We build assembly and packing machines and buy in the slides that carry tooling between stations. We need an electric ball screw slider as a standard axis, 3,000 a year.

1. Usable stroke of 600 mm, mounted level, load on top. It need not hold a load with the power off.
2. Payload of 30 kg, its centre of mass up to 50 mm above the load face. Top speed 1,500 mm/s; a full stroke in 0.65 s or less, once every 1.2 s.
3. Return to a taught point within 0.05 mm.
4. Use our standard servo: 400 W, 200 V, 3,000 rpm, 1.27 N m rated, 3.8 N m peak. Flange 60 mm square, 50 mm pilot, M5 on a 70 mm circle, shaft 14 x 30 mm, 100 mm long behind the flange.
5. At most 950 mm long and 190 mm wide with plugs. Load face no more than 75 mm above the mounting face. One long side must be free of anything standing out past the body.
6. Mass below 10 kg.
7. Machine side: ten M6 bolts from above, two rows 76 mm apart at 150 mm pitch, and two 6 mm pins 570 mm apart, 36 mm off the centre line.
8. Load side: four M8 threads, 60 mm along the travel by 61 mm across, and two 6 mm pins 61 mm apart, midway between them.
9. Indoors. Dust and chips fall from above; screw and guide must stay covered over the whole stroke.
10. Survive running into either end at 0.4 m/s with full load.
11. Take our magnetic switches, which slide into a 4 mm groove, anywhere along the stroke.
12. Motor and belt, if there is one, must be replaceable with the slider bolted down.

The maker should be an ordinary linear-axis builder, with machining, sheet metal and assembly in house and suppliers for extrusions, castings, mouldings, stampings, bearings and drives.

---

## What the 0.65 s stroke asks of the motor

At 10 m/s² the table reaches 1,500 mm/s in 0.15 s. A stroke then takes 600/1,500 + 0.15 = 0.55 s. Load and table weigh about 31 kg, so with 20 N allowed for friction the nut must push 31 x 10 + 20 = 330 N.

The lead follows from the motor: 1,500 mm/s at 3,000 rpm is 30 mm a turn. A 20 mm lead would need 4,500 rpm. At 30 mm lead and 90% efficiency, 330 N takes 330 x 0.03 / (2π x 0.9) = 1.75 N m, or about 1.9 N m with the inertia of screw and rotor. The motor peaks at 3.8 N m. Spread over the cycle, 1.9 x √(0.3/1.2) = 0.95 N m, against 1.27 rated. The same sum gives the axis 240 N of rated thrust and 715 N at peak. The belt allows less, so the drive is limited to 7 m/s² and 300 N, as point 2 of the check shows.

The 15 mm screw has a 12.5 mm root and a free span of about 700 mm. Its first whirling speed is 15.4 x (0.0125/4) x 5,120 / 0.70² = 500 rad/s, or 4,800 rpm, so 3,000 rpm is safe.

## Where the motor goes

The body's length is travel plus table plus stops: 606 + 106 + 2 x 33 = 778 mm. An in-line motor makes the axis 13 + 778 + 35 for bearings and locknut + 44 for the two shaft ends + 100 for the motor = 970 mm, over the limit. Folded back beside the body and driven by a belt, the whole is 855 mm over the cover's screw heads. The other long side stays flush.

The body reaches 45 mm from the screw and the motor 30 mm from its own axis, so the shafts must be over 75 mm apart. Two 30-tooth pulleys at 3 mm pitch with an 82-tooth belt give 78 mm, which leaves 2.8 mm between motor and body. An 80-tooth belt gives 75 mm, and the motor would touch.

## Guide under the screw

The bolt rows fix the inside width. With rows 76 mm apart, the M6 heads start 33 mm from the centre. Two small rails with 27 mm blocks either side of a 28 mm nut need 82 mm and don't fit. One wide rail, 30 x 9 mm, goes under the screw instead, with two blocks 52 mm apart. This costs height, but the load face still comes out at 68 mm.

The load accelerates 80 mm above the screw: 300 N x 0.08 m = 24 N m, or 460 N a block over 52 mm. With half the weight, the worse block sees about 0.61 kN against a rating of 5.9 kN.

## The body and its slot

The body is a 6063-T6 extrusion, since a long channel with ledges and switch grooves comes out of one die. It is 90 mm wide up to the ledges at 31 mm, where the machine's bolts sit, and 62 mm above. The 32 mm slot on top lets the rail and the cutter for its seat go straight down. The blocks are 50 mm wide and enter from the end, so the rail runs to 1 mm from the drive end. The table, also extruded, reaches through the slot on a 30 mm neck.

## Keeping chips out

Bellows that fold to a tenth of the stroke still need 60 mm at each end, and 855 + 120 = 975 mm is too long. A steel band 40 mm wide and 0.1 mm thick needs no length. It is clamped at both ends and lies on magnet strips beside the slot. Two acetal slides lift it 8.5 mm through the table, and a sprung tongue in each end piece lays it down again. In the wave it bends at 40 mm radius: 190,000 x 0.1 / (2 x 40) = 240 MPa. Under a tongue's lip an estimated 440 MPa is under half of full-hard 301's 965 MPa yield, but fatigue over millions of strokes is to be tested; cracks would call for a rounder lip. A blanking plate closes the channel 0.5 mm under the load face, so the load bears on the table alone.

## Holding the screw, and letting it grow

A back-to-back pair of 12 x 28 x 8 angular contact bearings in the drive housing takes thrust both ways. A retainer clamps the outer rings; a spacer and locknut clamp the inner ones. At the far end a 6000 bearing slides in its bore. A screw 30 K warmer than the body grows 780 x 11.5e-6 x 30 = 0.27 mm, and it has 1.1 mm.

The nut has 0.25 mm of radial play in its seat until the screw lies in both bearings. Then its two screws are locked through 8 mm holes in the drive housing, so the nut isn't forced off the screw's line.

## Belt case and housings

The two end housings and the belt case are die-cast in A380. At 3,000 a year this pays for the dies, and it gives ribs and bosses that would be slow to mill. Side walls are 2.5 mm at the open edge, with 1 to 1.5° of draft outside and at least 2° inside. Joint faces, bearing bores, clamp seats, the motor's seat and slots, and the holes are machined. All three stand 0.5 mm off the mounting face, so only the body bears on the machine.

The motor sits on a milled adapter that slides 4 mm in the case. A spring gauge pulls it with 120 N, 60 N a span, while four screws are locked.

## Running into the ends

Two urethane sleeves on steel posts meet the table 3 mm past each end of the stroke. They give 3 mm before the table lands on steel, and the band's end piece then still clears the clamp by 1.5 mm. Load, table and rotating parts count as about 34 kg, so 0.4 m/s brings 34 x 0.4² / 2 = 2.7 J. A pair should take about 4 J at some 3.5 kN. At the far end that load pulls on two M5 screws. The posts sit 25.5 mm above the housing's lower edge and the screws only 8.5 mm, so the housing pries on them: 1,750 x 25.5 / 8.5 = 5,250 N each, or 370 MPa on 14.2 mm². A class 8.8 screw yields at 640 MPa. Preload and bending of the cast ribs are still to be worked out.

## Bought parts and wiring

Rail with blocks, screw with nut, bearings, pulleys, belt, magnets and motor are bought. Extrusions, castings, mouldings and stampings come from suppliers; the rest suits the maker's shop. The motor stands still, so no cable moves. Both plugs sit on its outer side, and an M4 thread in the far housing takes the earth lead. A magnet in each skirt of the table works the switches.

## Building and servicing it

Magnet strips and rail first, then the table with its blocks from the drive end, then band, blanking plate and end pieces. The drive housing goes on with its bearings and screw as one unit, followed by the far housing, the nut's screws and the band clamps. Pulley, belt case, motor, belt and cover come last. For service, the cover's four screws open the belt, and four more release the motor, whose pulley passes through the guide slot.

## Check against the brief

The drive limits of point 2 are settings in the servo drive; the slider's instructions give them, to be set before the first run. The guard of point 10 is part of the buyer's machine, and the instructions demand it; the buyer's agreement is still open.

1. Stroke: met, 600 mm, with 3 mm over at each end. There is no brake, so this version must not be mounted upright.
2. Payload, speed and time: to be tested. Motor, screw and guide allow 0.55 s by calculation, but at this acceleration the belt pulls 1.8 N m / 14.3 mm = 126 N, which just slackens a span set to 60 N. The drive is therefore limited to 7 m/s², which takes about 1.4 N m, and to 1.6 N m of torque. A stroke then takes 0.4 + 1.5/7 = 0.61 s, and the belt pulls at most 1.6 N m / 14.3 mm = 112 N, under the 120 N that slackens it. That spares only 8 N for a belt that beds in, so its tension after running in and tooth jump are to be tested. Before release it must be set tighter, as far as the bearings allow.
3. Repeatability: to be tested. One encoder count is 30/131,072 = 0.00023 mm, but there is no scale on the table. Heat governs: a screw that warms by 7 K after teaching puts the far end out by 650 x 11.5e-6 x 7 = 0.05 mm. Points must be taught and used warm, or the table needs a scale.
4. Servo: met, with a 50 mm pilot seat, M5 on 70 mm and a 14 mm pulley bore.
5. Size: met, 855 x 169 x 68 mm, one side flush.
6. Mass: met on paper. The pieces add up to 8.9 kg, which is also the specified mass.
7. Machine side: met, ten holes at 76 x 150 mm, pins 570 mm apart.
8. Load side: met, M8 at 60 x 61 mm, pins 61 mm apart.
9. Covering: the band closes the slot over the whole stroke. Tightness to dust is to be tested, as acetal tongues lose force by creep; if they leak, they need a steel spring.
10. Ends: to be tested at 0.4 m/s. A motor still pushing at its peak adds 715 N x 3 mm = 2.1 J, and the table then lands on steel. Held to 1.6 N m, it pushes with 300 N and adds 0.9 J: 3.6 J in all, too close to the sleeves' estimated 4 J to pass. At 3.5 kN the load, 92 mm above the sleeves, puts 3,500 x 30/34 x 92/52 = 5.5 kN on a guide block, close to its 5.9 kN dynamic rating; the static one, which governs a blow, must come from its maker. The pried screws of the far housing are the other weak spot. If either falls short, longer, softer sleeves must go in, and the body must grow to keep the band's end pieces clear of the clamps. A crash at full speed brings 34 x 1.5² / 2 = 38 J, far more than the sleeves take; only soft limits prevent it. At 300 N the table needs up to 38 / 300 = 0.13 m to stop, so a user's switch at the end of the stroke acts too late. The machine must have an interlocked guard that keeps people out of the table's path and holds back a load torn loose.
11. Switches: to be tested. Both sides have the groove, but the end housings close it, and a switch that enters from its end would have to go in before a housing is fitted. Near the far end, each groove's mouth is therefore milled out to 5.2 mm, just over the 5 mm of its floor, so that switches up to 35 mm long enter from the side; this costs one more cut a side. The opening ends 50 mm from the body's end. The middles of the table's magnets come no nearer than 86 mm, so even a switch that senses at the tip away from the opening starts at 86 - 35 = 51 mm and is held over its full length. The buyer has yet to confirm the length of the switches. The field along the groove is to be tested.
12. Service: met, eight screws free both, all reached from the belt end.

design.py (build123d, millimetres) builds the pieces and their assembly, and ends with product, the parts list, where each made piece names the folder of its shop programs. Its other words: bodies: what moves as one, the first standing still; joins: how the copies of a body hold; joints: a tree, each at 0 in the pose drawn; stops: copies that meet at the end of a range; couples: gears, screws, belts and cables; cables: drawn only; order: each copy with the way it comes from, and how far; show: about six seconds of the product at work; stands: false if it is held, hung or bolted down; mounted: what a wall, door or bench holds; bends: pressed aside as the other moves; in_place: wound, tied or threaded where it sits; carries: the load of its use; yearly: how many are made in a year; spec: the ratings, loads, sizes and flows of such a product; drives: what moves each axis; tools: tool points with their payload; unit: two parts of one bought reducer or screw. Part 1 of 2:

FILE: design.py
"""Rodless ball screw slider, size 40: 600 mm stroke, 400 W servo motor folded back on the left.

x runs along the body from its far end, z rises from the mounting face. Housings and round pieces
are built with their own Z along the slider, X across it and Y upward.
"""
import math
from functools import cache

from build123d import *


# ---- Axis
STROKE, OVERRUN = 600, 3
TRAVEL = STROKE + 2 * OVERRUN
LEAD = 30
SCREW_Z = 38
DRAFT_OUT, DRAFT_IN = 1, 2
CAST_WALL, CAST_STOCK, CAST_FILLET = 2.5, 0.5, 0.8
LEAD_IN = 0.5

# ---- Threads and pins. Tap size: pitch, tap drill, clearance hole
THREADS = {2.5: (0.45, 2.05, 2.9), 3: (0.5, 2.5, 3.4), 4: (0.7, 3.3, 4.5), 5: (0.8, 4.2, 5.5), 8: (1.25, 6.8, 9)}
DRILL_POINT = 140
DOWEL_D, DOWEL_L, DOWEL_DEPTH = 3, 10, 5.5  # ISO 2338 m6 in H7
DOWEL_SLOT_L, DOWEL_SLOT_W = 3.5, DOWEL_D + 0.02  # what goes onto a pair of dowels has a slot for the first and a hole for the second
PIN_D, PIN_SLOT = 6, 7  # H9 hole and slot for the user's 6 mm pins

# ---- Body
BODY_L, BODY_W, BODY_H = 778, 90, 53.5
UPPER_W, LEDGE_Z = 62, 31
TOP_CHAMFER, LEDGE_CHAMFER, FOOT_CHAMFER = 4, (2, 3.5), 0.5
GROOVE_Z, GROOVE_MOUTH, GROOVE_FLOOR, GROOVE_DEPTH = 10, 4, 5, 2.4  # for magnetic switches
GROOVE_OPEN_X, GROOVE_OPEN_L, GROOVE_OPEN_W = 30, 35, GROOVE_FLOOR + 0.2  # where they enter from the side, short of the magnets' travel
OPENING_W, LIP_Z, CAVITY_W, FLOOR_Z = 32, 49.5, 56, 4.5
RECESS_Y, RECESS_Z = 32.5, 27.5  # the ledges stay solid under the heads of the base bolts
HAUNCH_Y, HAUNCH_Z, PORT_R = 23, 8, 4.5
LOWER_PORTS = [(side * 37, 9) for side in (-1, 1)]
UPPER_PORTS = [(side * 25.5, 47) for side in (-1, 1)]
BODY_DOWELS = [(side * 27, 4) for side in (-1, 1)]
PORT_THREAD, FAR_PORT_THREAD = 11.5, 14  # M4 at the drive end; M5 at the far end, where two screws take the end stop's load
BODY_ENDS = [(0, -1, LOWER_PORTS, 5, FAR_PORT_THREAD), (BODY_L, 1, LOWER_PORTS + UPPER_PORTS, 4, PORT_THREAD)]
BASE_HOLE_D, BASE_ROWS, BASE_PITCH, BASE_END, BASE_COUNT = 6.6, 76, 150, 60, 5  # for M6 bolts
BASE_XS = [BODY_L - BASE_END - k * BASE_PITCH for k in range(BASE_COUNT)]
BASE_PIN_X, BASE_SLOT_X, BASE_PIN_Y, BASE_PIN_DEPTH = BASE_XS[0] - 15, BASE_XS[-1] + 15, 36, 6
STRIP_W, STRIP_T = 3.5, 1.5  # seal magnets

# ---- Guide: wide rail of size 30, blocks with M4 holes on 35 x 18
RAIL_W, RAIL_H, RAIL_L, RAIL_PITCH, RAIL_COUNT, RAIL_SINK = 30, 9, 750, 40, 19, 4.5
RAIL_X = BODY_L - 1 - RAIL_L / 2  # it runs out to the drive end, where the blocks are entered in full view
RAIL_LEAD, RAIL_LEAD_ANGLE = 2, 20  # lead-in at its ends
RAIL_Z, SHOULDER_Z, PAD_W = 7, 9, 38
SEAT_W, SEAT_STOCK = 30.5, 0.4
RAIL_XS = [(k - (RAIL_COUNT - 1) / 2) * RAIL_PITCH for k in range(RAIL_COUNT)]
BLOCK_W, BLOCK_L, BLOCK_STEEL_L, GUIDE_H, BLOCK_GAP = 50, 50.5, 36, 15, 3
BLOCK_HOLES, BLOCK_THREAD, BLOCK_X = (18, 35), 4.5, 26

# ---- Table
TABLE_L, TABLE_W, TABLE_TOP, TABLE_UNDER, TABLE_CHAMFER = 106, 74, 68, 55, 1.5
TABLE_X = (BODY_L + TRAVEL) / 2  # against the drive-end bumper
TABLE_HOLES, TABLE_PIN_DEPTH = (60, 61), 7  # M8 for the load
FOOT_Z, FOOT_T, FOOT_TOP, NECK_W = RAIL_Z + GUIDE_H, 6, 39, 30
CHANNEL_W, CHANNEL_Z, TABLE_VOID_D, ACCESS_D = 45, 60, 26, 8
BLOCK_SCREWS = [(b * BLOCK_X + i * BLOCK_HOLES[0] / 2, j * BLOCK_HOLES[1] / 2) for b in (-1, 1) for i in (-1, 1) for j in (-1, 1)]
TOP_RELIEF = 0.5  # blanking plate and band holders lie under the load face, so that the load bears on the table alone
PLATE_T, PLATE_TOP_W, PLATE_UNDER_W, PLATE_PLAY, PLATE_LAND = 2, 46, 49, 0.25, 0.3  # dovetail
PLATE_L = TABLE_L - 0.4
# Two skirts reach down beside the blocks. The +y one is their datum, as the +y shoulder is the rail's; set screws in the other push them home
SKIRT_Y, SKIRT_Z, SKIRT_TOP, SKIRT_GAP = 31.5, 12, 26.5, 0.3
PUSH_Z, PUSH_L = 18, 6  # M3
# A magnet in each skirt, polarised along the travel, gives 4.5 to 8 mT along the switch groove on its side
MAGNET_L, MAGNET_T, MAGNET_H, MAGNET_PLAY = 15, 4, 8, 0.2
MAGNET_Y = (BLOCK_W / 2 + SKIRT_GAP + SKIRT_Y) / 2
MAGNET_SLOT_W, MAGNET_DEPTH = MAGNET_T + MAGNET_PLAY, MAGNET_H + MAGNET_PLAY

# ---- Band, its holders, slides and clamps
BAND_W, BAND_T = 40, 0.1  # full-hard 301, which is magnetic; slit strip with rounded edges, 240 MPa in the wave and 440 at most under a lip
BAND_TAKE_UP = 2  # slots under the far clamp: drawn taut with 5 N, the band stays 2.4 mm under the blanking plate
BAND_LIFT, CREST_HALF, RAMP_L = 8.5, 47, 36
RAMP_R = (RAMP_L**2 + BAND_LIFT**2) / (4 * BAND_LIFT)
RAMP_ANGLE = math.degrees(math.asin(RAMP_L / 2 / RAMP_R))
CLAMP_L, CLAMP_W, CLAMP_T, CLAMP_X, CLAMP_PITCH = 8, 42, 2, 7.5, 30
CLAMP_ROLL = 0.4  # the blank's rounded side lies on the band
CLAMP_SINK_D, CLAMP_THREAD = 5.7, 5  # flush ISO 10642 M2.5 screws
BAND_END = CLAMP_X + CLAMP_L / 2
HOLDER_L, HOLDER_BOW, HOLDER_WALL, HOLDER_FALL, HOLDER_CORNER, HOLDER_BEVEL = 32, 2, 2, 0.7, 2.5, 1.5
HOLDER_H = TABLE_TOP - TABLE_UNDER - TOP_RELIEF
TONGUE_ROOT, TONGUE_STEP, TONGUE_FALL, TONGUE_W, SLIT_W = 3, 0.8, 2.6, 38, 1.3
HOLDER_ROOF, SLIT_END_R = 3, 0.5  # the tongue springs from the roof, between round-ended slits
TONGUE_PRELOAD = 0.5  # the lip is drawn as moulded; fitted, it rides on the band and presses it onto the magnets
LIP_LEVEL = BODY_H + BAND_T - TONGUE_PRELOAD - TABLE_UNDER
TUNNEL_W, HOLDER_SCREW_Z, HOLDER_SEAT, HOLDER_BORE_D, HOLDER_THREAD = 50.4, 61, 2.5, 6.2, 6.5
SLIDE_FROM, SLIDE_TO, SLIDE_W, SLIDE_RAIL, SLIDE_NOSE = 29, 58, 44.4, 1.7, 1.5
SLIDE_RAIL_TO = TABLE_L / 2 - 0.5  # clear of the holder's roof
PEG_D, PEG_L, PEG_CORE = 7.8, 3, 4.4

# ---- Ball screw 15 x 30 and its bearings
SCREW_D, NUT_D, NUT_L, NUT_FLANGE_T, NUT_EAR_R, NUT_BOLTS, NUT_THREAD = 15, 28, 50, 8, 4.5, 41, 9.5
NUT_SEAT_D, NUT_SEAT_DEPTH = NUT_D + 0.5, NUT_L + 1  # the screw, once in its bearings, centres the nut; then the flange is locked
NUT_ACCESS_D = 8  # the nut's M4 screws and a straight driver pass the drive housing and the retainer's flats
NUT_SCREWS = [(side * NUT_BOLTS / 2, SCREW_Z) for side in (-1, 1)]
SCREW_ROOT_D, TRACK_ANGLE = 12.5, 44  # two starts; the tracks run out at both shoulders, so that the nut winds on from its sleeve
FIXED_BEARING, FAR_BEARING = (12, 28, 8), (10, 26, 8)  # 7001 and 6000: bore, outside, width
FIXED_Z = 4  # from the drive housing's joint face
RETAINER_Z = FIXED_Z + 2 * FIXED_BEARING[2]
RETAINER_D, RETAINER_T, RETAINER_BORE, RETAINER_SPIGOT, RETAINER_PCD, RETAINER_THREAD = 44, 5, 22, 1.5, 37, 6.5
RETAINER_AF = NUT_BOLTS - NUT_ACCESS_D
RETAINER_GAP = 0.5  # under its flange, so that the screws load the outer rings and not the housing
BOSS_TOP = RETAINER_Z + RETAINER_SPIGOT - RETAINER_GAP
RETAINER_HOLES = [(i * RETAINER_PCD / 2 / math.sqrt(2), j * RETAINER_PCD / 2 / math.sqrt(2)) for i in (-1, 1) for j in (-1, 1)]
SPACER_D, SPACER_BORE, SPACER_L = 17, 12.1, 8
LOCKNUT_Z, LOCKNUT_AF, LOCKNUT_L, LOCKNUT_SET = RETAINER_Z + SPACER_L, 19, 7.5, 5
CLIP_GROOVE_D, CLIP_T, CLIP_D, JOURNAL_L = 8, 1, 16, 10.9  # DIN 6799 size 8
FAR_SHOULDER = 1  # from the body's end; leaves the far bearing 1 mm to float

# ---- End stops. A pair of bumpers gives 1 mm under the motor's full 715 N and takes 4 J (30 kg at 0.5 m/s) in 3 mm.
# Then the table lands on the posts' steel tips, with the band holders still clear of clamps and housings.
POSTS = [(side * 21.5, 26) for side in (-1, 1)]
POST_AF, STUD_L, STUD_RELIEF = 10, 7, (3, 2)
BUMPER_D, BUMPER_L, BUMPER_GIVE = 10, 9, 3
POST_TIP_D, POST_TIP_L, BARB_D, BARB_Z, BARB_L, POST_NOSE_D = 4, BUMPER_L - BUMPER_GIVE, 4.8, 2, 1.5, 3.8
POST_L = BODY_L - TABLE_X - TABLE_L / 2 - BUMPER_L

# ---- Far housing
FAR_L, FAR_H, FAR_BEVEL, FAR_BLEND, FAR_SEAT_W = 13, 54.5, 2, 4, 43
FAR_BORE_DEPTH, FAR_RECESS_D, FAR_RECESS_DEPTH = 8.5, 20, 11
FAR_SINK_D, FAR_SINK_DEPTH = 9.3, 5.5
STOP_RIB_T = 5
EARTH_AT = (38, 22)  # M4 for the earth lead

# ---- Drive housing and belt case
CASE_Z0, CASE_Z1, CASE_CHAMFER = 0.5, 63.5, 3
DRIVE_L, BROW_L, BROW_Z, BROW_R = 31.5, 16, 54, 40
POCKET_W, POCKET_L, POCKET_R = 54, 12, 4
FRONT_WALL, BOSS_D, BOSS_R, EAR_R, RIB_T, RIB_H = 3, 35, 4, 3.5, 2.5, 14
CLAMP_BOSS_R, CLAMP_BOSS_Z = 2.5, 46  # round the clamp screws' threads
LOWER_SEAT, UPPER_SEAT, POST_SEAT = 6, 14, 8  # screw seats, from the joint face
CASE_SCREWS = [(side * y, z) for y, z in ((15, 9), (30, 55)) for side in (-1, 1)]
CASE_DOWELS = [(side * 39, SCREW_Z) for side in (-1, 1)]
CASE_THREAD, CASE_DOWEL_L, CASE_DOWEL_SEAT = 10, 8, 2.8
CASE_X, CASE_L, CASE_W, CASE_FLOOR = BODY_L + DRIVE_L, 29, 153, 3.5
CASE_Y0, CASE_Y1 = BODY_W / 2 - CASE_W, BODY_W / 2
STEP_Y, STEP_L, WINDOW_D, TENSION_TRAVEL = -45.5, 5, 36, 4
COVER_T, COVER_THREAD = 2, 7.5
COVER_RELIEF, COVER_SCREW_L = 4, 12  # the bosses are drilled clear above the thread: each M3 stretches over 6 mm and keeps its preload
COVER_SCREWS = [(40.5, 5), (40.5, 59), (-103, 20), (-103, 44)]

# ---- Belt drive: 246-3GT belt, 12 wide, on two catalogue 3GT pulleys of 30 teeth
BELT_PITCH, BELT_TEETH, BELT_W, BELT_BACK, CORD_RISE = 3, 82, 12, 1.26, 0.38
TOOTH_H, TOOTH_TIP_R, TOOTH_FLANK_R, TOOTH_OFFSET = 1.14, 0.85, 1.52, 0.61  # the 3GT tooth
GROOVE_PLAY, GROOVE_EDGE_R = 0.05, 0.25
TEETH, PULLEY_FACE = 30, 14
LAND_R = TEETH * BELT_PITCH / (2 * math.pi) - CORD_RISE
CENTRES = (BELT_TEETH - TEETH) * BELT_PITCH / 2
MOTOR_Z = (CASE_Z0 + CASE_Z1) / 2
MOTOR_Y = -math.sqrt(CENTRES**2 - (SCREW_Z - MOTOR_Z) ** 2)
BELT_ANGLE = math.degrees(math.atan2(MOTOR_Z - SCREW_Z, MOTOR_Y))
TEETH_X, HUB_D, SCREW_HUB_L = CASE_X + 11.5, 24, 7
SET_SCREW_Z, SET_SCREW_L, SET_ANGLES = 3.5, 5, (90, 180)  # two M4 in each hub, at these angles from the key
SCREW_SEAT_D, SCREW_KEY = 10, (3, 1.4, 16)  # DIN 6885 key: width, depth in the hub, length
MOTOR_SHAFT_D, MOTOR_KEY = 14, (5, 2.3, 20)
FLANGE_D, FLANGE_T = 33, 1

# ---- Motor: 60 mm flange, 50 h7 pilot, M5 on a 70 circle, 14 x 30 shaft
MOTOR_SQ, MOTOR_CORNER, PILOT_D, PILOT_L, MOTOR_PCD, MOTOR_SHAFT_L = 60, 2.5, 50, 3, 70, 30
MOTOR_HOLES = [(i * MOTOR_PCD / 2 / math.sqrt(2), j * MOTOR_PCD / 2 / math.sqrt(2)) for i in (-1, 1) for j in (-1, 1)]
MOTOR_FLANGE_T, STATOR_L, BRACKET_L, ENCODER_L, FLUTE_AT = 6.5, 43, 24, 26, 19.5
STATOR_END = -MOTOR_FLANGE_T - STATOR_L
BRACKET_END = STATOR_END - BRACKET_L
WINDING_D, WINDING_L, ROTOR_D, BOARD_Z = 52, 6, 32, -87
MOTOR_BEARINGS = {"front": (17, 35, 10), "rear": (8, 22, 7)}
MOTOR_SHOULDER = 4  # from the flange's face; the pulley's hub is pushed home against it
POWER_AT, ENCODER_AT, SOCKET_H = (2, -36), (-8.5, -86), 3  # sockets: above the axis, behind the flange
ADAPTER_T, ADAPTER_BORE, ADAPTER_SPIGOT_D, ADAPTER_SPIGOT_L, PILOT_DEPTH = 10, 35, 40, 2.5, 3.5
ADAPTER_HOLES = [(i * 17, j * 22.5) for i in (-1, 1) for j in (-1, 1)]
GUIDE_SLOT_W = ADAPTER_SPIGOT_D + 0.2
MOTOR_X = CASE_X + STEP_L - ADAPTER_T
MOTOR_HUB_L = TEETH_X - MOTOR_X - MOTOR_SHOULDER
WASHER_T = 0.8

ON_BASE = (Align.CENTER, Align.CENTER, Align.MIN)
UNDER_TOP = (Align.CENTER, Align.CENTER, Align.MAX)


# ---------------------------------------------------------------- helpers
def slope(degrees):
    return math.tan(math.radians(degrees))


def both_sides(half):
    """A closed outline from its +X half."""
    return half + [(-x, y) for x, y in reversed(half) if x]


def corners_at(sketch, points):
    return [v for v in sketch.vertices() if any(math.hypot(v.X - x, v.Y - y) < 0.01 for x, y in points)]


def turned(profile):
    """A solid of revolution about Z from (radius, z) points."""
    with BuildPart() as part:
        with BuildSketch(Plane.XZ):
            Polygon(*profile, align=None)
        revolve(axis=Axis.Z)
    return part.part


def drill_depth(size, thread):
    """The tap drill runs three pitches past the thread."""
    return thread + 3 * THREADS[size][0]


@cache
def blind_hole(d, depth, core=None, core_depth=None):
    """A hole from z = 0 downward, with the smaller drilled hole and the drill's point under it."""
    core, core_depth = core or d, core_depth or depth
    step = [(d / 2, -depth), (core / 2, -depth)] if core < d else []
    return turned([(0, 0), (d / 2, 0), *step, (core / 2, -core_depth), (0, -core_depth - core / 2 / slope(DRILL_POINT / 2))])


def tapped_hole(size, thread):
    return blind_hole(size, thread, THREADS[size][1], drill_depth(size, thread))


def dowel_hole(depth=DOWEL_DEPTH, drilled=DOWEL_DEPTH + 1):
    """Reamed only as deep as the dowel goes, so that it can't walk out."""
    return blind_hole(DOWEL_D, depth, DOWEL_D - 0.2, drilled)


def dowel_slot(depth=DOWEL_DEPTH, drilled=DOWEL_DEPTH + 1):
    """It points along X at the other dowel's hole: its flanks clock the piece, and its length takes up the error in their distance."""
    with BuildPart() as part:
        with BuildSketch():
            SlotOverall(DOWEL_SLOT_L, DOWEL_SLOT_W)
        extrude(amount=-depth)
        add(blind_hole(DOWEL_D - 0.2, drilled))
    return part.part


@cache
def seat_bore(d, depth):
    """A flat-bottomed bore from z = 0 downward, with its lead-in."""
    return turned([(0, 0), (d / 2 + LEAD_IN, 0), (d / 2, -LEAD_IN), (d / 2, -depth), (0, -depth)])


def facing(point, direction):
    """A place whose Z points out of a face."""
    return Plane(origin=point, z_dir=direction).location


def drafted(sketch, top, bottom, angle):
    """The sketch at height top, carried down to bottom; it narrows on the way if the angle is positive."""
    with BuildPart() as part:
        extrude(Pos(0, 0, top) * sketch, amount=top - bottom, dir=(0, 0, -1), taper=angle)
    return part.part


def pad(start, end, radius):
    """A round-ended bar from start to end, or a circle if they coincide."""
    run = Vector(end) - Vector(start)
    with BuildSketch() as shape:
        with Locations((Vector(start) + Vector(end)) / 2):
            if run.length:
                SlotCenterToCenter(run.length, 2 * radius, rotation=math.degrees(math.atan2(run.Y, run.X)))
            else:
                Circle(radius)
    return shape.sketch


def boss(start, end, radius, top, bottom):
    """A cast boss or rib from start to end, which widens toward its root."""
    grow = (top - bottom) * slope(DRAFT_IN)
    with BuildPart() as part:
        loft([Pos(0, 0, top) * pad(start, end, radius), Pos(0, 0, bottom) * pad(start, end, radius + grow)], ruled=True)
    return part.part


def blended(room, *floors):
    """A core with the upright corners and the edges of its floors rounded."""
    with BuildPart() as part:
        add(room)
        fillet(part.edges().filter_by(lambda e: abs((e @ 1 - e @ 0).Z) > 1), CAST_FILLET)
        for z in floors:
            fillet(part.edges().filter_by(lambda e: all(abs(p.Z - z) < 0.01 for p in (e @ 0, e @ 0.5, e @ 1))), CAST_FILLET - 0.2)
    return part.part


def pin(at, d, z0, z1):
    """A core pin of diameter d at its tip z0, which widens toward z1."""
    grow = abs(z1 - z0) * slope(DRAFT_IN)
    return Pos(*at) * turned([(0, z0), (d / 2, z0), (d / 2 + grow, z1), (0, z1)])


# ---------------------------------------------------------------- body
def body_section():
    """The extrusion: an open channel, recessed under its two ledges."""
    side, upper, cavity, opening = BODY_W / 2, UPPER_W / 2, CAVITY_W / 2, OPENING_W / 2
    port_y, port_z = UPPER_PORTS[1]
    port_corner = (port_y - PORT_R, port_z - PORT_R)
    recess = [(cavity, RECESS_Z), (RECESS_Y, RECESS_Z), (RECESS_Y, HAUNCH_Z)]
    half = [
        (side - FOOT_CHAMFER, 0), (side, FOOT_CHAMFER),
        (side, GROOVE_Z - GROOVE_MOUTH / 2), (side - GROOVE_DEPTH, GROOVE_Z - GROOVE_FLOOR / 2),
        (side - GROOVE_DEPTH, GROOVE_Z + GROOVE_FLOOR / 2), (side, GROOVE_Z + GROOVE_MOUTH / 2),
        (side, LEDGE_Z - LEDGE_CHAMFER[1]), (side - LEDGE_CHAMFER[0], LEDGE_Z), (upper, LEDGE_Z),
        (upper, BODY_H - TOP_CHAMFER), (upper - TOP_CHAMFER, BODY_H),
        (opening + STRIP_W, BODY_H), (opening + STRIP_W, BODY_H - STRIP_T), (opening, BODY_H - STRIP_T), (opening, LIP_Z),
        (port_corner[0], LIP_Z), port_corner, (cavity, port_corner[1]),
        *recess, (HAUNCH_Y, HAUNCH_Z), (HAUNCH_Y, FLOOR_Z), (PAD_W / 2, FLOOR_Z), (PAD_W / 2, SHOULDER_Z),
        (RAIL_W / 2 - SEAT_STOCK, SHOULDER_Z), (RAIL_W / 2 - SEAT_STOCK, RAIL_Z + SEAT_STOCK),
    ]
    with BuildSketch() as section:
        Polygon(*both_sides(half), align=None)
        fillet(corners_at(section, both_sides([port_corner])), PORT_R)
        fillet(corners_at(section, both_sides([(port_corner[0], LIP_Z), (cavity, port_corner[1]), *recess,
                                               (HAUNCH_Y, FLOOR_Z), (PAD_W / 2, FLOOR_Z), (HAUNCH_Y, HAUNCH_Z)])), 1)
    return section.sketch


def make_body():
    with BuildPart() as part:
        with BuildSketch(Plane.YZ):
            add(body_section())
        extrude(amount=BODY_L)
        # Rail seat; its +y flank is the rail's datum
        with BuildSketch(Plane.XY.offset(RAIL_Z)):
            with Locations((BODY_L / 2, (RAIL_W - SEAT_W) / 2)):
                Rectangle(BODY_L, SEAT_W)
        extrude(amount=SHOULDER_Z - RAIL_Z, mode=Mode.SUBTRACT)
        with Locations(*[(RAIL_X + x, 0) for x in RAIL_XS]):
            Cylinder(4 / 2, RAIL_Z, align=ON_BASE, mode=Mode.SUBTRACT)
        # Base holes, locating hole and slot
        with Locations(*[(x, s * BASE_ROWS / 2) for x in BASE_XS for s in (-1, 1)]):
            Cylinder(BASE_HOLE_D / 2, LEDGE_Z, align=ON_BASE, mode=Mode.SUBTRACT)
        with BuildSketch():
            with Locations((BASE_PIN_X, BASE_PIN_Y)):
                Circle(PIN_D / 2)
            with Locations((BASE_SLOT_X, BASE_PIN_Y)):
                SlotOverall(PIN_SLOT, PIN_D)
        extrude(amount=BASE_PIN_DEPTH, mode=Mode.SUBTRACT)
        # Openings through which the switches enter their grooves
        for s in (-1, 1):
            with BuildSketch(Plane.XZ.offset(s * BODY_W / 2)):
                with Locations((GROOVE_OPEN_X, GROOVE_Z)):
                    SlotCenterToCenter(GROOVE_OPEN_L, GROOVE_OPEN_W)
            extrude(amount=-s * GROOVE_DEPTH, mode=Mode.SUBTRACT)
        # Housing screws and dowels
        for x, out, ports, size, depth in BODY_ENDS:
            with Locations(*[facing((x, y, z), (out, 0, 0)) for y, z in ports]):
                add(tapped_hole(size, depth), mode=Mode.SUBTRACT)
            with Locations(*[facing((x, y, z), (out, 0, 0)) for y, z in BODY_DOWELS]):
                add(blind_hole(DOWEL_D, DOWEL_DEPTH + 1), mode=Mode.SUBTRACT)
    return part.part


def make_seal_magnet():
    with BuildPart() as part:
        Box(BODY_L - 2, STRIP_W, STRIP_T, align=UNDER_TOP)
    return part.part


# ---------------------------------------------------------------- guide
def rail_section(play=0):
    half, track = RAIL_W / 2 + play, RAIL_H - 2.5
    with BuildSketch() as section:
        Polygon(*both_sides([(half - 0.5, 0), (half, 0.5), (half, track - 1.2), (half - 1, track), (half, track + 1.2),
                             (half, RAIL_H + play)]), align=None)
    return section.sketch


def make_guide_rail():
    with BuildPart() as part:
        with BuildSketch(Plane.YZ):
            add(rail_section())
        extrude(amount=RAIL_L / 2 - RAIL_LEAD, both=True)
        for end in part.faces().filter_by(Axis.X):
            extrude(end, amount=RAIL_LEAD, taper=RAIL_LEAD_ANGLE)
        with Locations(*[(x, 0, RAIL_H) for x in RAIL_XS]):
            CounterBoreHole(THREADS[4][2] / 2, 4, RAIL_SINK, RAIL_H)
    return part.part


def make_guide_block():
    with BuildPart() as part:
        with Locations((0, 0, BLOCK_GAP)):
            Box(BLOCK_STEEL_L, BLOCK_W, GUIDE_H - BLOCK_GAP, align=ON_BASE)
        chamfer(part.edges().filter_by(Axis.X).group_by(Axis.Z)[-1], LEAD_IN)  # clears the corner of the table's datum
        with Locations((0, 0, BLOCK_GAP)):
            Box(BLOCK_L, BLOCK_W - 1, GUIDE_H - BLOCK_GAP - 0.5, align=ON_BASE)  # return caps and seals
        with BuildSketch(Plane.YZ):
            add(rail_section(0.03))
        extrude(amount=BLOCK_L, both=True, mode=Mode.SUBTRACT)
        for way in (-1, 1):  # lead-in
            with BuildSketch(Plane.YZ.offset(way * BLOCK_L / 2)):
                Rectangle(RAIL_W + 2 * LEAD_IN, 2 * (RAIL_H + LEAD_IN))
            extrude(amount=-way * LEAD_IN * 0.9, taper=45, mode=Mode.SUBTRACT)
        with Locations((0, 0, GUIDE_H)), GridLocations(*BLOCK_HOLES, 2, 2):
            Hole(4 / 2, BLOCK_THREAD)
    return part.part


# ---------------------------------------------------------------- table
def table_section(stock=0):
    """The extrusion, with stock on its top, on the blocks' seat and on both faces of the datum skirt."""
    foot, neck, side, top = BLOCK_W / 2, NECK_W / 2, TABLE_W / 2, TABLE_TOP + stock
    plate_z = TABLE_TOP - PLATE_T

    def half(inner, outer):
        return [
            (inner, FOOT_Z - stock), (inner, SKIRT_Z), (outer, SKIRT_Z), (outer, SKIRT_TOP), (foot, SKIRT_TOP),
            (foot, FOOT_TOP), (neck, FOOT_TOP + foot - neck), (neck, TABLE_UNDER), (side, TABLE_UNDER),
            (side, TABLE_TOP - TABLE_CHAMFER), (side - TABLE_CHAMFER - stock, top), (PLATE_TOP_W / 2, top),
            (PLATE_TOP_W / 2, TABLE_TOP - 0.5), (PLATE_UNDER_W / 2, plate_z), (CHANNEL_W / 2, plate_z), (CHANNEL_W / 2, CHANNEL_Z),
        ]
    with BuildSketch() as section:
        Polygon(*half(foot - stock, SKIRT_Y + stock), *[(-y, z) for y, z in reversed(half(foot + SKIRT_GAP, SKIRT_Y))], align=None)
        fillet(corners_at(section, both_sides([(neck, TABLE_UNDER), (neck, FOOT_TOP + foot - neck), (foot, FOOT_TOP), (foot, SKIRT_TOP)])), 1)
        with Locations((0, SCREW_Z)):
            Circle(TABLE_VOID_D / 2, mode=Mode.SUBTRACT)
    return section.sketch


def make_table():
    with BuildPart() as part:
        with BuildSketch(Plane.YZ):
            add(table_section())
        extrude(amount=TABLE_L / 2, both=True)
        # Load face
        with Locations((0, 0, TABLE_TOP)), GridLocations(*TABLE_HOLES, 2, 2):
            Hole(8 / 2, TABLE_TOP - TABLE_UNDER)
        with BuildSketch(Plane.XY.offset(TABLE_TOP)):
            with Locations((0, TABLE_HOLES[1] / 2)):
                Circle(PIN_D / 2)
            with Locations((0, -TABLE_HOLES[1] / 2)):
                SlotOverall(PIN_SLOT, PIN_D, rotation=90)
        extrude(amount=-TABLE_PIN_DEPTH, mode=Mode.SUBTRACT)
        # Block screws, reached from the band's channel
        with Locations(*[(x, y, CHANNEL_Z) for x, y in BLOCK_SCREWS]):
            CounterBoreHole(THREADS[4][2] / 2, ACCESS_D / 2, CHANNEL_Z - FOOT_Z - FOOT_T, CHANNEL_Z - FOOT_Z)
        with Locations(*[facing((s * BLOCK_X, -BLOCK_W / 2, PUSH_Z), (0, -1, 0)) for s in (-1, 1)]):
            Cylinder(3 / 2, SKIRT_Y - BLOCK_W / 2, align=ON_BASE, mode=Mode.SUBTRACT)
        # Nut seat
        with Locations(facing((TABLE_L / 2, 0, SCREW_Z), (1, 0, 0))):
            add(seat_bore(NUT_SEAT_D, NUT_SEAT_DEPTH), mode=Mode.SUBTRACT)
        with Locations(*[facing((TABLE_L / 2, y, z), (1, 0, 0)) for y, z in NUT_SCREWS]):
            add(tapped_hole(4, NUT_THREAD), mode=Mode.SUBTRACT)
        # Holder screws and magnets
        with Locations(*[facing((e * TABLE_L / 2, s * TABLE_HOLES[1] / 2, HOLDER_SCREW_Z), (e, 0, 0)) for e in (-1, 1) for s in (-1, 1)]):
            add(tapped_hole(3, HOLDER_THREAD), mode=Mode.SUBTRACT)
        with BuildSketch(Plane.XY.offset(SKIRT_Z)):
            with GridLocations(0, 2 * MAGNET_Y, 1, 2):
                SlotCenterToCenter(MAGNET_L, MAGNET_SLOT_W)
        extrude(amount=MAGNET_DEPTH, mode=Mode.SUBTRACT)
    return part.part


def plate_section():
    top, under, land = PLATE_TOP_W / 2 - PLATE_PLAY, PLATE_UNDER_W / 2 - PLATE_PLAY - PLATE_LAND, PLATE_LAND
    with BuildSketch() as section:
        Polygon(*both_sides([(under, 0), (under, land), (top, PLATE_T - TOP_RELIEF)]), align=None)
    return section.sketch


def make_blanking_plate():
    with BuildPart() as part:
        with BuildSketch(Plane.YZ):
            add(plate_section())
        extrude(amount=PLATE_L / 2, both=True)
    return part.part


# ---------------------------------------------------------------- band
def holder_plan(inset):
    """The holder from above, with its bowed nose."""
    tip = HOLDER_L - inset
    corners = [(tip - HOLDER_BOW, s * (TABLE_W / 2 - (tip - HOLDER_BOW) * slope(DRAFT_OUT))) for s in (1, -1)]
    with BuildSketch() as plan:
        with BuildLine():
            Polyline(corners[0], (0, TABLE_W / 2), (0, -TABLE_W / 2), corners[1])
            ThreePointArc(corners[1], (tip, 0), corners[0])
        make_face()
        fillet(corners_at(plan, corners), HOLDER_CORNER)
    return plan.sketch


def holder_tunnel():
    """The room under the holder through which the band climbs."""
    height, lip = HOLDER_H, LIP_LEVEL
    step = (TONGUE_W + SLIT_W) / 2
    with BuildPart() as part:
        for x, f, depth in ((0, 0, HOLDER_ROOF + 0.4), (HOLDER_L, 1, TONGUE_STEP + TONGUE_FALL + HOLDER_WALL)):
            side, floor = TUNNEL_W / 2 - f * HOLDER_L * slope(DRAFT_OUT), lip - 2 + 1.7 * f
            roof, tongue = height - HOLDER_ROOF - f * HOLDER_FALL, height - depth
            with BuildSketch(Plane.YZ.offset(x)):
                Polygon(*both_sides([(side, floor), (side, roof), (step + 0.3 * f, roof), (step + 0.3 * f, tongue)]), align=None)
        loft(ruled=True)
        extrude(holder_plan(HOLDER_WALL), amount=20, both=True, mode=Mode.INTERSECT)
    return part.part


def make_band_holder():
    """X runs from the table's end face to the nose; z = 0 is the underside of the table's flange."""
    height, lip = HOLDER_H, LIP_LEVEL
    taper = HOLDER_L * slope(DRAFT_OUT)
    with BuildPart() as part:
        for x, f in ((0, 0), (HOLDER_L, 1)):
            side, top, under = TABLE_W / 2 - f * taper, height - f * HOLDER_FALL, f * taper
            with BuildSketch(Plane.YZ.offset(x)):
                Polygon(*both_sides([(side + 1, under), (side + 1, top - TABLE_CHAMFER - 1), (side - TABLE_CHAMFER, top)]), align=None)
        loft(ruled=True)
        extrude(holder_plan(0), amount=20, both=True, mode=Mode.INTERSECT)
        # Bevel along the top of the nose
        bow_r = ((TABLE_W / 2 - (HOLDER_L - HOLDER_BOW) * slope(DRAFT_OUT)) ** 2 + HOLDER_BOW**2) / (2 * HOLDER_BOW)
        edge = height - HOLDER_FALL - HOLDER_BEVEL
        with Locations((HOLDER_L - bow_r, 0)):
            add(turned([(bow_r + 1, edge - 1), (bow_r + 1, edge + 4), (bow_r - 4, edge + 4)]).rotate(Axis.Z, 180), mode=Mode.SUBTRACT)
        # The tongue's lip, which lays the band down
        with BuildSketch(Plane.XY.offset(lip)):
            add(holder_plan(0))
            add(holder_plan(HOLDER_WALL), mode=Mode.SUBTRACT)
            Rectangle(3 * HOLDER_L, TONGUE_W + SLIT_W, mode=Mode.INTERSECT)
        extrude(amount=3)
        add(holder_tunnel(), mode=Mode.SUBTRACT)
        # The tongue falls toward the nose between two slits
        with BuildSketch(Plane.XZ):
            Polygon((TONGUE_ROOT, height - TONGUE_STEP), (HOLDER_L, height - TONGUE_STEP - TONGUE_FALL), (HOLDER_L, height + 1),
                    (TONGUE_ROOT, height + 1), align=None)
        extrude(amount=(TONGUE_W + SLIT_W) / 2, both=True, mode=Mode.SUBTRACT)
        with BuildSketch() as slits:
            Polygon((TONGUE_ROOT, TONGUE_W / 2), (HOLDER_L, TONGUE_W / 2 - 0.3), (HOLDER_L, TONGUE_W / 2 + SLIT_W + 0.4),
                    (TONGUE_ROOT, TONGUE_W / 2 + SLIT_W), align=None)
            fillet(slits.vertices().group_by(Axis.X)[0], SLIT_END_R)
            mirror(about=Plane.XZ)
        extrude(amount=20, both=True, mode=Mode.SUBTRACT)
        # Screw pockets core out the cheeks; each screw clamps a solid seat against the table
        pocket = turned([(0, 0), (THREADS[3][2] / 2, 0), (THREADS[3][2] / 2, HOLDER_SEAT), (HOLDER_BORE_D / 2, HOLDER_SEAT),
                         (HOLDER_BORE_D / 2 + (HOLDER_L - HOLDER_SEAT) * slope(DRAFT_OUT), HOLDER_L), (0, HOLDER_L)])
        with Locations(*[facing((0, s * TABLE_HOLES[1] / 2, HOLDER_SCREW_Z - TABLE_UNDER), (1, 0, 0)) for s in (-1, 1)]):
            add(pocket, mode=Mode.SUBTRACT)
    return part.part


def make_band_slide():
    """X runs from the table's middle; z = 0 is the floor of its channel."""
    crest, radius = BODY_H + BAND_LIFT - CHANNEL_Z, RAMP_R - BAND_T / 2
    nose = crest - radius + math.sqrt(radius**2 - (SLIDE_TO - CREST_HALF) ** 2)
    hook, rail_top = TABLE_L / 2 + 0.2, TABLE_TOP - PLATE_T - CHANNEL_Z - 0.3
    with BuildPart() as part:
        with BuildSketch(Plane.XZ):
            with BuildLine():
                Polyline((SLIDE_TO, nose), (SLIDE_TO, -SLIDE_NOSE), (hook, -SLIDE_NOSE), (hook, 0), (SLIDE_FROM, 0),
                         (SLIDE_FROM, crest), (CREST_HALF, crest))
                RadiusArc((CREST_HALF, crest), (SLIDE_TO, nose), radius)
            make_face()
        extrude(amount=SLIDE_W / 2, both=True)
        # Side rails guide the band; the blanking plate just above them keeps the slide in
        with BuildSketch():
            with Locations(*[((SLIDE_FROM + SLIDE_RAIL_TO) / 2, s * (SLIDE_W - SLIDE_RAIL) / 2) for s in (-1, 1)]):
                Rectangle(SLIDE_RAIL_TO - SLIDE_FROM, SLIDE_RAIL)
        extrude(amount=rail_top, taper=DRAFT_OUT)
        # Hollow pegs stand in the table's outer access holes
        with Locations(*BLOCK_SCREWS[-2:]):
            add(turned([(0, 0), (PEG_D / 2, 0), (PEG_D / 2 - 0.05, LEAD_IN - PEG_L), (PEG_D / 2 - LEAD_IN, -PEG_L),
                        (PEG_CORE / 2, -PEG_L), (PEG_CORE / 2 - 0.1, -0.1), (0, -0.1)]))
    return part.part


def make_dust_band():
    """A flat strip, drawn as the table flexes it; z = 0 is the top of the body."""
    foot = CREST_HALF + RAMP_L
    sine, cosine = math.sin(math.radians(RAMP_ANGLE)), math.cos(math.radians(RAMP_ANGLE))
    with BuildPart() as part:
        with BuildSketch(Plane.XZ):
            with BuildLine():
                for z in (0, BAND_T):
                    out = z - BAND_T / 2
                    Line((TABLE_X - CREST_HALF, BAND_LIFT + z), (TABLE_X + CREST_HALF, BAND_LIFT + z))
                    for way, end in ((-1, -BAND_END), (1, BODY_L + BAND_END)):
                        turn = (TABLE_X + way * (CREST_HALF + RAMP_L / 2 + out * sine), (BAND_LIFT + BAND_T) / 2 + out * cosine)
                        TangentArc((TABLE_X + way * CREST_HALF, BAND_LIFT + z), turn, tangent=(way, 0))
                        TangentArc((TABLE_X + way * foot, z), turn, tangent=(-way, 0))
                        Line((TABLE_X + way * foot, z), (end, z))
                for end in (-BAND_END, BODY_L + BAND_END):
                    Line((end, 0), (end, BAND_T))
            make_face()
        extrude(amount=BAND_W / 2, both=True)
        with BuildSketch():
            with Locations(*[(-CLAMP_X, s * CLAMP_PITCH / 2) for s in (-1, 1)]):
                SlotCenterToCenter(BAND_TAKE_UP, THREADS[2.5][2])
            with Locations(*[(BODY_L + CLAMP_X, s * CLAMP_PITCH / 2) for s in (-1, 1)]):
                Circle(THREADS[2.5][2] / 2)
        extrude(amount=BAND_T, mode=Mode.SUBTRACT)
    return part.part


def make_band_clamp():
    with BuildPart() as part:
        with BuildSketch():
            RectangleRounded(CLAMP_L, CLAMP_W, 1)
        extrude(amount=CLAMP_T)
        fillet(part.edges().group_by(Axis.Z)[0], CLAMP_ROLL)
        with Locations(*[(0, s * CLAMP_PITCH / 2, CLAMP_T) for s in (-1, 1)]):
            CounterSinkHole(THREADS[2.5][2] / 2, CLAMP_SINK_D / 2, CLAMP_T, 90)
    return part.part


# ---------------------------------------------------------------- far housing
def far_outline():
    side, upper = BODY_W / 2, UPPER_W / 2
    rise = FAR_H - BODY_H + TOP_CHAMFER
    with BuildSketch() as outline:
        # Its cast foot stands as far above the mounting face as the belt case's, so that only the body bears on the machine
        Polygon(*both_sides([(side, CASE_Z0), (side, LEDGE_Z - LEDGE_CHAMFER[1]), (side - LEDGE_CHAMFER[0] - 1, LEDGE_Z), (upper, LEDGE_Z),
                             (upper, FAR_H - rise), (upper - rise, FAR_H)]), align=None)
        fillet(corners_at(outline, both_sides([(upper, LEDGE_Z)])), FAR_BLEND)
    return outline.sketch


@cache
def far_housing_skin():
    with BuildPart() as part:
        add(drafted(far_outline(), CAST_STOCK, -FAR_L, 1.5 * DRAFT_OUT))
        chamfer(part.edges().group_by(Axis.Z)[0].filter_by(lambda e: e.center().Y > CASE_Z0 + 1), FAR_BEVEL)
        for at in LOWER_PORTS:
            add(pin(at, FAR_SINK_D, FAR_SINK_DEPTH - FAR_L, -FAR_L), mode=Mode.SUBTRACT)
    return part.part


@cache
def far_housing_room():
    """What the die's core forms, from the joint face inward."""
    top, floor, axis = CAST_STOCK, CAST_WALL - FAR_L, (0, SCREW_Z)
    port_r = FAR_SINK_D / 2 + 1.5
    with BuildSketch() as pockets:
        add(far_outline())
        offset(amount=-CAST_WALL, kind=Kind.INTERSECTION)
        pads = [(axis, axis, FAR_BEARING[1] / 2 + CAST_WALL), (axis, (0, 0), RIB_T / 2), *[(at, axis, EAR_R) for at in POSTS],
                (EARTH_AT, (EARTH_AT[0], LEDGE_Z), EAR_R), (EARTH_AT, (BODY_W / 2, EARTH_AT[1]), EAR_R), (EARTH_AT, (BODY_W / 2, LEDGE_Z), EAR_R)]
        for s, port, dowel, post in zip((-1, 1), LOWER_PORTS, BODY_DOWELS, POSTS):
            pads += [(post, (port[0] - s * 2, port[1]), STOP_RIB_T / 2)]  # carries the end stop's load to the screw
            pads += [(port, (port[0], 0), port_r), (port, (s * BODY_W / 2, port[1]), port_r), (port, (s * BODY_W / 2, 0), port_r),
                     (dowel, (dowel[0], 0), EAR_R), (dowel, (port[0], dowel[1]), EAR_R),
                     ((s * CLAMP_PITCH / 2, SCREW_Z + 6), (s * CLAMP_PITCH / 2, FAR_H), 2.5), ((s * CLAMP_PITCH / 3, BODY_H - 4), (0, FAR_H), 4)]
        for start, end, radius in pads:
            add(pad(start, end, radius), mode=Mode.SUBTRACT)
    with BuildPart() as part:
        for face in pockets.faces():
            add(blended(drafted(face, top, floor, DRAFT_IN), floor))
        add(pin(axis, FAR_BEARING[1] - 2.5 * CAST_STOCK, CAST_STOCK - FAR_BORE_DEPTH, top))
        add(pin(axis, FAR_RECESS_D, -FAR_RECESS_DEPTH, top))
        for at in LOWER_PORTS:
            add(pin(at, 4.2, FAR_SINK_DEPTH - FAR_L, top))
        add(pin(EARTH_AT, 2.5, -8, top))
    return part.part


def make_far_housing():
    """z = 0 is the joint face."""
    with BuildPart() as part:
        add(far_housing_skin())
        add(far_housing_room(), mode=Mode.SUBTRACT)
        split(bisect_by=Plane.XY, keep=Keep.BOTTOM)
        with Locations((0, SCREW_Z)):
            add(seat_bore(FAR_BEARING[1], FAR_BORE_DEPTH), mode=Mode.SUBTRACT)
        with Locations(*LOWER_PORTS):
            Hole(THREADS[5][2] / 2, FAR_L)
        for at, seat in zip(BODY_DOWELS, (dowel_slot, dowel_hole)):
            with Locations(at):
                add(seat(drilled=FAR_L), mode=Mode.SUBTRACT)
        with Locations(EARTH_AT):
            Hole(4 / 2, FAR_L)
        with Locations(*POSTS):
            add(tapped_hole(4, STUD_L + 1), mode=Mode.SUBTRACT)
        # Seat for the band's end and its clamp
        with Locations(facing((0, BODY_H, -FAR_L / 2), (0, 1, 0))):
            Box(FAR_L + 2, FAR_SEAT_W, 2, align=ON_BASE, mode=Mode.SUBTRACT)
        with Locations(*[facing((s * CLAMP_PITCH / 2, BODY_H, -CLAMP_X), (0, 1, 0)) for s in (-1, 1)]):
            add(tapped_hole(2.5, CLAMP_THREAD), mode=Mode.SUBTRACT)
    return part.part


# ---------------------------------------------------------------- drive housing
def case_outline(y0, y1, inset=0, corner=CASE_CHAMFER):
    """The outline that drive housing, belt case and cover share."""
    with BuildSketch() as outline:
        with Locations(((y0 + y1) / 2, MOTOR_Z)):
            Rectangle(y1 - y0 - 2 * inset, CASE_Z1 - CASE_Z0 - 2 * inset)
        if inset:
            fillet(outline.vertices(), corner + 1)
        elif corner:
            chamfer(outline.vertices(), corner)
    return outline.sketch


def brow_cutter(inset):
    """All that lies in front of the drive housing's curved brow."""
    low, high = Vector(BROW_Z, 0), Vector(CASE_Z1, BROW_L)
    chord = high - low
    centre = (low + high) / 2 + Vector(-chord.Y, chord.X).normalized() * math.sqrt(BROW_R**2 - chord.length**2 / 4)
    with BuildPart() as part:
        with BuildSketch(Plane.YZ):
            with Locations((centre.X, -5)):
                Rectangle(BROW_R + 10, centre.Y + 5, align=Align.MIN)
            with Locations(centre):
                Circle(BROW_R - inset, mode=Mode.SUBTRACT)
            with Locations((BROW_Z - 10, -5)):
                Rectangle(30, DRIVE_L + 5, align=Align.MIN, mode=Mode.INTERSECT)
        extrude(amount=BODY_W, both=True)
    return part.part


def clamp_pocket(grow, draft=0):
    """The pocket in the brow for the band's clamp."""
    with BuildPart() as part:
        with BuildSketch(Plane.XZ.offset(-BODY_H + grow)):
            with Locations((0, POCKET_L + grow)):
                RectangleRounded(POCKET_W + 2 * grow, 30, POCKET_R + max(grow, 0), align=(Align.CENTER, Align.MAX))
        extrude(amount=-15)
        if draft:
            with BuildSketch() as end:
                with Locations((0, BODY_H - grow + POCKET_L * slope(draft))):
                    Rectangle(POCKET_W + 2 * grow - 2 * POCKET_L * slope(draft), 15, align=(Align.CENTER, Align.MIN))
    return part.part & drafted(end.sketch, POCKET_L + grow, -1, -draft) if draft else part.part


@cache
def drive_housing_skin():
    with BuildPart() as part:
        add(drafted(case_outline(-CASE_Y1, CASE_Y1, corner=0), DRIVE_L + CAST_STOCK, -CAST_STOCK, DRAFT_OUT))
        add(brow_cutter(0), mode=Mode.SUBTRACT)
        chamfer(part.edges().filter_by(lambda e: abs(e.center().X) > CASE_Y1 - 1 and e.bounding_box().size.Z > 5), CASE_CHAMFER)
        add(clamp_pocket(-0.3, DRAFT_IN), mode=Mode.SUBTRACT)
    return part.part


@cache
def drive_housing_room():
    """What the die's core forms, from the belt case's side."""
    top, axis = DRIVE_L + CAST_STOCK, (0, SCREW_Z)
    boss_top = BOSS_TOP + CAST_STOCK
    with BuildSketch() as shelf:
        with Locations((0, BODY_H - CAST_WALL)):
            Rectangle(POCKET_W + 2 * CAST_WALL, 15, align=(Align.CENTER, Align.MIN))
    with BuildPart() as part:
        add(drafted(case_outline(-CASE_Y1, CASE_Y1, CAST_WALL), top, FRONT_WALL, DRAFT_IN))
        add(brow_cutter(FRONT_WALL + 0.5), mode=Mode.SUBTRACT)
        add(drafted(shelf.sketch, UPPER_SEAT, 0, -DRAFT_IN), mode=Mode.SUBTRACT)
        bosses = [(axis, axis, BOSS_D / 2, boss_top), (axis, (0, 0), RIB_T / 2, RIB_H), *[(at, axis, BOSS_R, POST_SEAT) for at in POSTS]]
        bosses += [((x, SCREW_Z + y), axis, EAR_R, boss_top) for x, y in RETAINER_HOLES]
        bosses += [((y, z), (y, CASE_Z0 if z < MOTOR_Z else CASE_Z1), BOSS_R, top) for y, z in CASE_SCREWS]
        for s, lower, upper, dowel, post in zip((-1, 1), LOWER_PORTS, UPPER_PORTS, CASE_DOWELS, POSTS):
            bosses += [((lower[0] - s * 5, CASE_Z0 + PORT_R), (s * CASE_Y1, CASE_Z0 + PORT_R), lower[1] - CASE_Z0, LOWER_SEAT), (upper, (upper[0], BODY_H), PORT_R, UPPER_SEAT),
                       (dowel, (s * CASE_Y1, dowel[1]), EAR_R - 0.5, top), (post, (s * CASE_Y1, post[1]), RIB_T / 2, POST_SEAT),
                       ((s * CLAMP_PITCH / 2, CLAMP_BOSS_Z), (s * CLAMP_PITCH / 2, BODY_H), CLAMP_BOSS_R, UPPER_SEAT)]
        for start, end, radius, height in bosses:
            add(boss(start, end, radius, height, 0), mode=Mode.SUBTRACT)
        add(blended(part.part, FRONT_WALL), mode=Mode.REPLACE)
        for y, z in BODY_DOWELS:
            add(boss((y, z), (y, CASE_Z0), DOWEL_D / 2 + 1, POST_SEAT, LOWER_SEAT - 1), mode=Mode.SUBTRACT)
        add(pin(axis, FIXED_BEARING[1] - 3.5 * CAST_STOCK, FIXED_Z + CAST_STOCK, boss_top + 1))
        add(pin(axis, RETAINER_BORE, -CAST_STOCK, boss_top + 1))
        for at in LOWER_PORTS + UPPER_PORTS:
            add(pin(at, 3.2, -CAST_STOCK, UPPER_SEAT + 0.5))
    return part.part


def make_drive_housing():
    """z = 0 is the joint face toward the body."""
    with BuildPart() as part:
        add(drive_housing_skin())
        add(drive_housing_room(), mode=Mode.SUBTRACT)
        Box(2 * BODY_W, 3 * CASE_Z1, DRIVE_L, align=ON_BASE, mode=Mode.INTERSECT)
        # Bearing seat and the retainer's face
        with Locations((0, SCREW_Z, BOSS_TOP)):
            Cylinder(RETAINER_D / 2 + 0.2, CAST_STOCK, align=ON_BASE, mode=Mode.SUBTRACT)
            add(seat_bore(FIXED_BEARING[1], BOSS_TOP - FIXED_Z), mode=Mode.SUBTRACT)
        with Locations(*[(x, SCREW_Z + y, BOSS_TOP) for x, y in RETAINER_HOLES]):
            add(tapped_hole(3, RETAINER_THREAD), mode=Mode.SUBTRACT)
        # Toward the body
        with Locations(*LOWER_PORTS, *UPPER_PORTS):
            Hole(THREADS[4][2] / 2, UPPER_SEAT)
        with Locations(*POSTS):
            Hole(4 / 2, POST_SEAT)
        with Locations(*NUT_SCREWS):
            Hole(NUT_ACCESS_D / 2, DRIVE_L)
        for at, seat in zip(BODY_DOWELS, (dowel_slot, dowel_hole)):
            with Locations(facing((*at, 0), (0, 0, -1))):
                add(seat(), mode=Mode.SUBTRACT)
        # Toward the belt case
        with Locations(*[(y, z, DRIVE_L) for y, z in CASE_SCREWS]):
            add(tapped_hole(4, CASE_THREAD), mode=Mode.SUBTRACT)
        with Locations(*[(y, z, DRIVE_L) for y, z in CASE_DOWELS]):
            add(dowel_hole(), mode=Mode.SUBTRACT)
        # Band clamp
        add(clamp_pocket(0), mode=Mode.SUBTRACT)
        with Locations(*[facing((s * CLAMP_PITCH / 2, BODY_H, CLAMP_X), (0, 1, 0)) for s in (-1, 1)]):
            add(tapped_hole(2.5, CLAMP_THREAD), mode=Mode.SUBTRACT)
    return part.part

def make_bearing_retainer():
    """z = 0 bears on the outer rings."""
    bore, spigot, top = RETAINER_BORE / 2, FIXED_BEARING[1] / 2 - 0.05, RETAINER_SPIGOT + RETAINER_T
    with BuildPart() as part:
        add(turned([(bore, 0), (spigot - 0.3, 0), (spigot, 0.3), (spigot, RETAINER_SPIGOT), (RETAINER_D / 2, RETAINER_SPIGOT),
                    (RETAINER_D / 2, top), (bore, top)]))
        Box(RETAINER_AF, 2 * RETAINER_D, top, align=ON_BASE, mode=Mode.INTERSECT)
        with Locations(*RETAINER_HOLES):
            Hole(THREADS[3][2] / 2, top)
    return part.part


def make_bearing_spacer():
    with BuildPart() as part:
        Cylinder(SPACER_D / 2, SPACER_L, align=ON_BASE)
        Hole(SPACER_BORE / 2, SPACER_L)
        chamfer(part.edges().filter_by(GeomType.CIRCLE), 0.3)
    return part.part


def post_profile():
    """Radius and z of the stop post's turned ends: the M4 stud, and the barbed tip that takes the bumper."""
    relief_d, relief_l = STUD_RELIEF
    stud = [(1.5, -STUD_L), (2, LEAD_IN - STUD_L), (2, -relief_l), (relief_d / 2, -relief_l), (relief_d / 2, 0)]
    barb, top, nose = POST_L + BARB_Z, POST_L + POST_TIP_L, POST_NOSE_D / 2
    tip = [(POST_TIP_D / 2, POST_L), (POST_TIP_D / 2, barb), (BARB_D / 2, barb), (nose, barb + BARB_L), (nose, top - 0.2), (nose - 0.2, top)]
    return stud, tip


def make_stop_post():
    stud, tip = post_profile()
    with BuildPart() as part:
        with BuildSketch():
            RegularPolygon(POST_AF / 2, 6, major_radius=False)
        extrude(amount=POST_L)
        add(turned([(0, -STUD_L), *stud, *tip, (0, POST_L + POST_TIP_L)]))
    return part.part


def make_bumper():
    """A sleeve, open at both ends; the post's barb stretches its plain bore."""
    grip, nose = POST_TIP_D / 2 - 0.04, BUMPER_D / 2 - BUMPER_L * slope(DRAFT_OUT)
    with BuildPart() as part:
        add(turned([(grip, 0), (BUMPER_D / 2, 0), (nose, BUMPER_L), (grip, BUMPER_L)]))
        fillet(part.edges().group_by(Axis.Z)[-1].sort_by(SortBy.RADIUS)[-1], 0.5)
    return part.part


# ---------------------------------------------------------------- belt case
def motor_side(y, top):
    """The part of the belt case that lies beyond y, as deep as top; its flank has draft."""
    with BuildPart() as part:
        with BuildSketch(Plane.XZ):
            Polygon((y, -1), (y - (top + 1) * slope(1.5 * DRAFT_IN), top), (CASE_Y0 - 5, top), (CASE_Y0 - 5, -1), align=None)
        extrude(amount=-CASE_Z1 - 1)
    return part.part


def guide_slot(grow):
    with BuildSketch() as slot:
        with Locations((MOTOR_Y, MOTOR_Z)):
            SlotCenterToCenter(TENSION_TRAVEL, GUIDE_SLOT_W + 2 * grow)
    return slot.sketch


@cache
def belt_case_skin():
    with BuildPart() as part:
        add(drafted(case_outline(CASE_Y0, CASE_Y1), CASE_L + CAST_STOCK, -CAST_STOCK, DRAFT_OUT))
        add(motor_side(STEP_Y - 0.3, STEP_L - CAST_STOCK), mode=Mode.SUBTRACT)
    return part.part


@cache
def belt_case_room():
    """What the die's core forms, from the cover's side."""
    top = CASE_L + CAST_STOCK
    with BuildPart() as part:
        add(drafted(case_outline(CASE_Y0, CASE_Y1, CAST_WALL), top, CASE_FLOOR, DRAFT_IN))
        add(motor_side(STEP_Y + CAST_WALL + 0.3, STEP_L + CASE_FLOOR), mode=Mode.SUBTRACT)
        for y, z in COVER_SCREWS:
            for wall in [(CASE_Y0, z)] if y < 0 else [(CASE_Y1, z), (y, CASE_Z0 if z < MOTOR_Z else CASE_Z1)]:
                add(boss((y, z), wall, EAR_R - 0.5, top, 0), mode=Mode.SUBTRACT)
        add(blended(part.part, CASE_FLOOR, STEP_L + CASE_FLOOR), mode=Mode.REPLACE)
        add(pin((0, SCREW_Z), WINDOW_D, -CAST_STOCK, CASE_FLOOR + 1))
        add(drafted(guide_slot(-0.3), STEP_L + CASE_FLOOR + 1, STEP_L - CAST_STOCK, 1.5 * DRAFT_IN))
    return part.part


def make_belt_case():
    """z = 0 is the joint face toward the drive housing."""
    with BuildPart() as part:
        add(belt_case_skin())
        add(belt_case_room(), mode=Mode.SUBTRACT)
        Box(3 * CASE_W, 3 * CASE_Z1, CASE_L, align=ON_BASE, mode=Mode.INTERSECT)
        with Locations((STEP_Y, 0)):
            Box(CASE_W, CASE_Z1 + 1, STEP_L, align=(Align.MAX, Align.MIN, Align.MIN), mode=Mode.SUBTRACT)
        # The adapter slides along these slots to tension the belt
        with BuildSketch():
            add(guide_slot(0))
            with Locations(*[(MOTOR_Y + y, MOTOR_Z + z) for y, z in ADAPTER_HOLES]):
                SlotCenterToCenter(TENSION_TRAVEL, THREADS[4][2])
        extrude(amount=STEP_L + CASE_FLOOR, mode=Mode.SUBTRACT)
        with Locations(*CASE_SCREWS):
            Hole(THREADS[4][2] / 2, CASE_FLOOR)
        for at, seat in zip(CASE_DOWELS, (dowel_slot, dowel_hole)):
            with Locations(facing((*at, 0), (0, 0, -1))):
                add(seat(CASE_DOWEL_SEAT, CASE_FLOOR), mode=Mode.SUBTRACT)
        with Locations(*[(y, z, CASE_L) for y, z in COVER_SCREWS]):
            add(tapped_hole(3, COVER_RELIEF + COVER_THREAD), mode=Mode.SUBTRACT)
            add(blind_hole(THREADS[3][2], COVER_RELIEF), mode=Mode.SUBTRACT)
    return part.part


def cover_outline():
    with BuildSketch() as outline:
        add(case_outline(CASE_Y0, CASE_Y1))
        with Locations(*COVER_SCREWS):
            Circle(THREADS[3][2] / 2, mode=Mode.SUBTRACT)
    return outline.sketch


def make_belt_cover():
    with BuildPart() as part:
        extrude(cover_outline(), amount=COVER_T)
    return part.part


def motor_square():
    with BuildSketch() as outline:
        Rectangle(MOTOR_SQ, MOTOR_SQ)
        chamfer(outline.vertices(), MOTOR_CORNER)
    return outline.sketch


def make_motor_adapter():
    """z = 0 is the motor's face."""
    with BuildPart() as part:
        extrude(motor_square(), amount=ADAPTER_T)
        Cylinder(ADAPTER_SPIGOT_D / 2, ADAPTER_T + ADAPTER_SPIGOT_L, align=ON_BASE)
        chamfer(part.edges().group_by(Axis.Z)[-1], LEAD_IN)
        Hole(ADAPTER_BORE / 2)
        with Locations(facing((0, 0, 0), (0, 0, -1))):
            add(seat_bore(PILOT_D, PILOT_DEPTH), mode=Mode.SUBTRACT)
        with Locations(*MOTOR_HOLES):
            Hole(5 / 2, ADAPTER_T)
        with Locations(*ADAPTER_HOLES):
            Hole(4 / 2, ADAPTER_T)
    return part.part
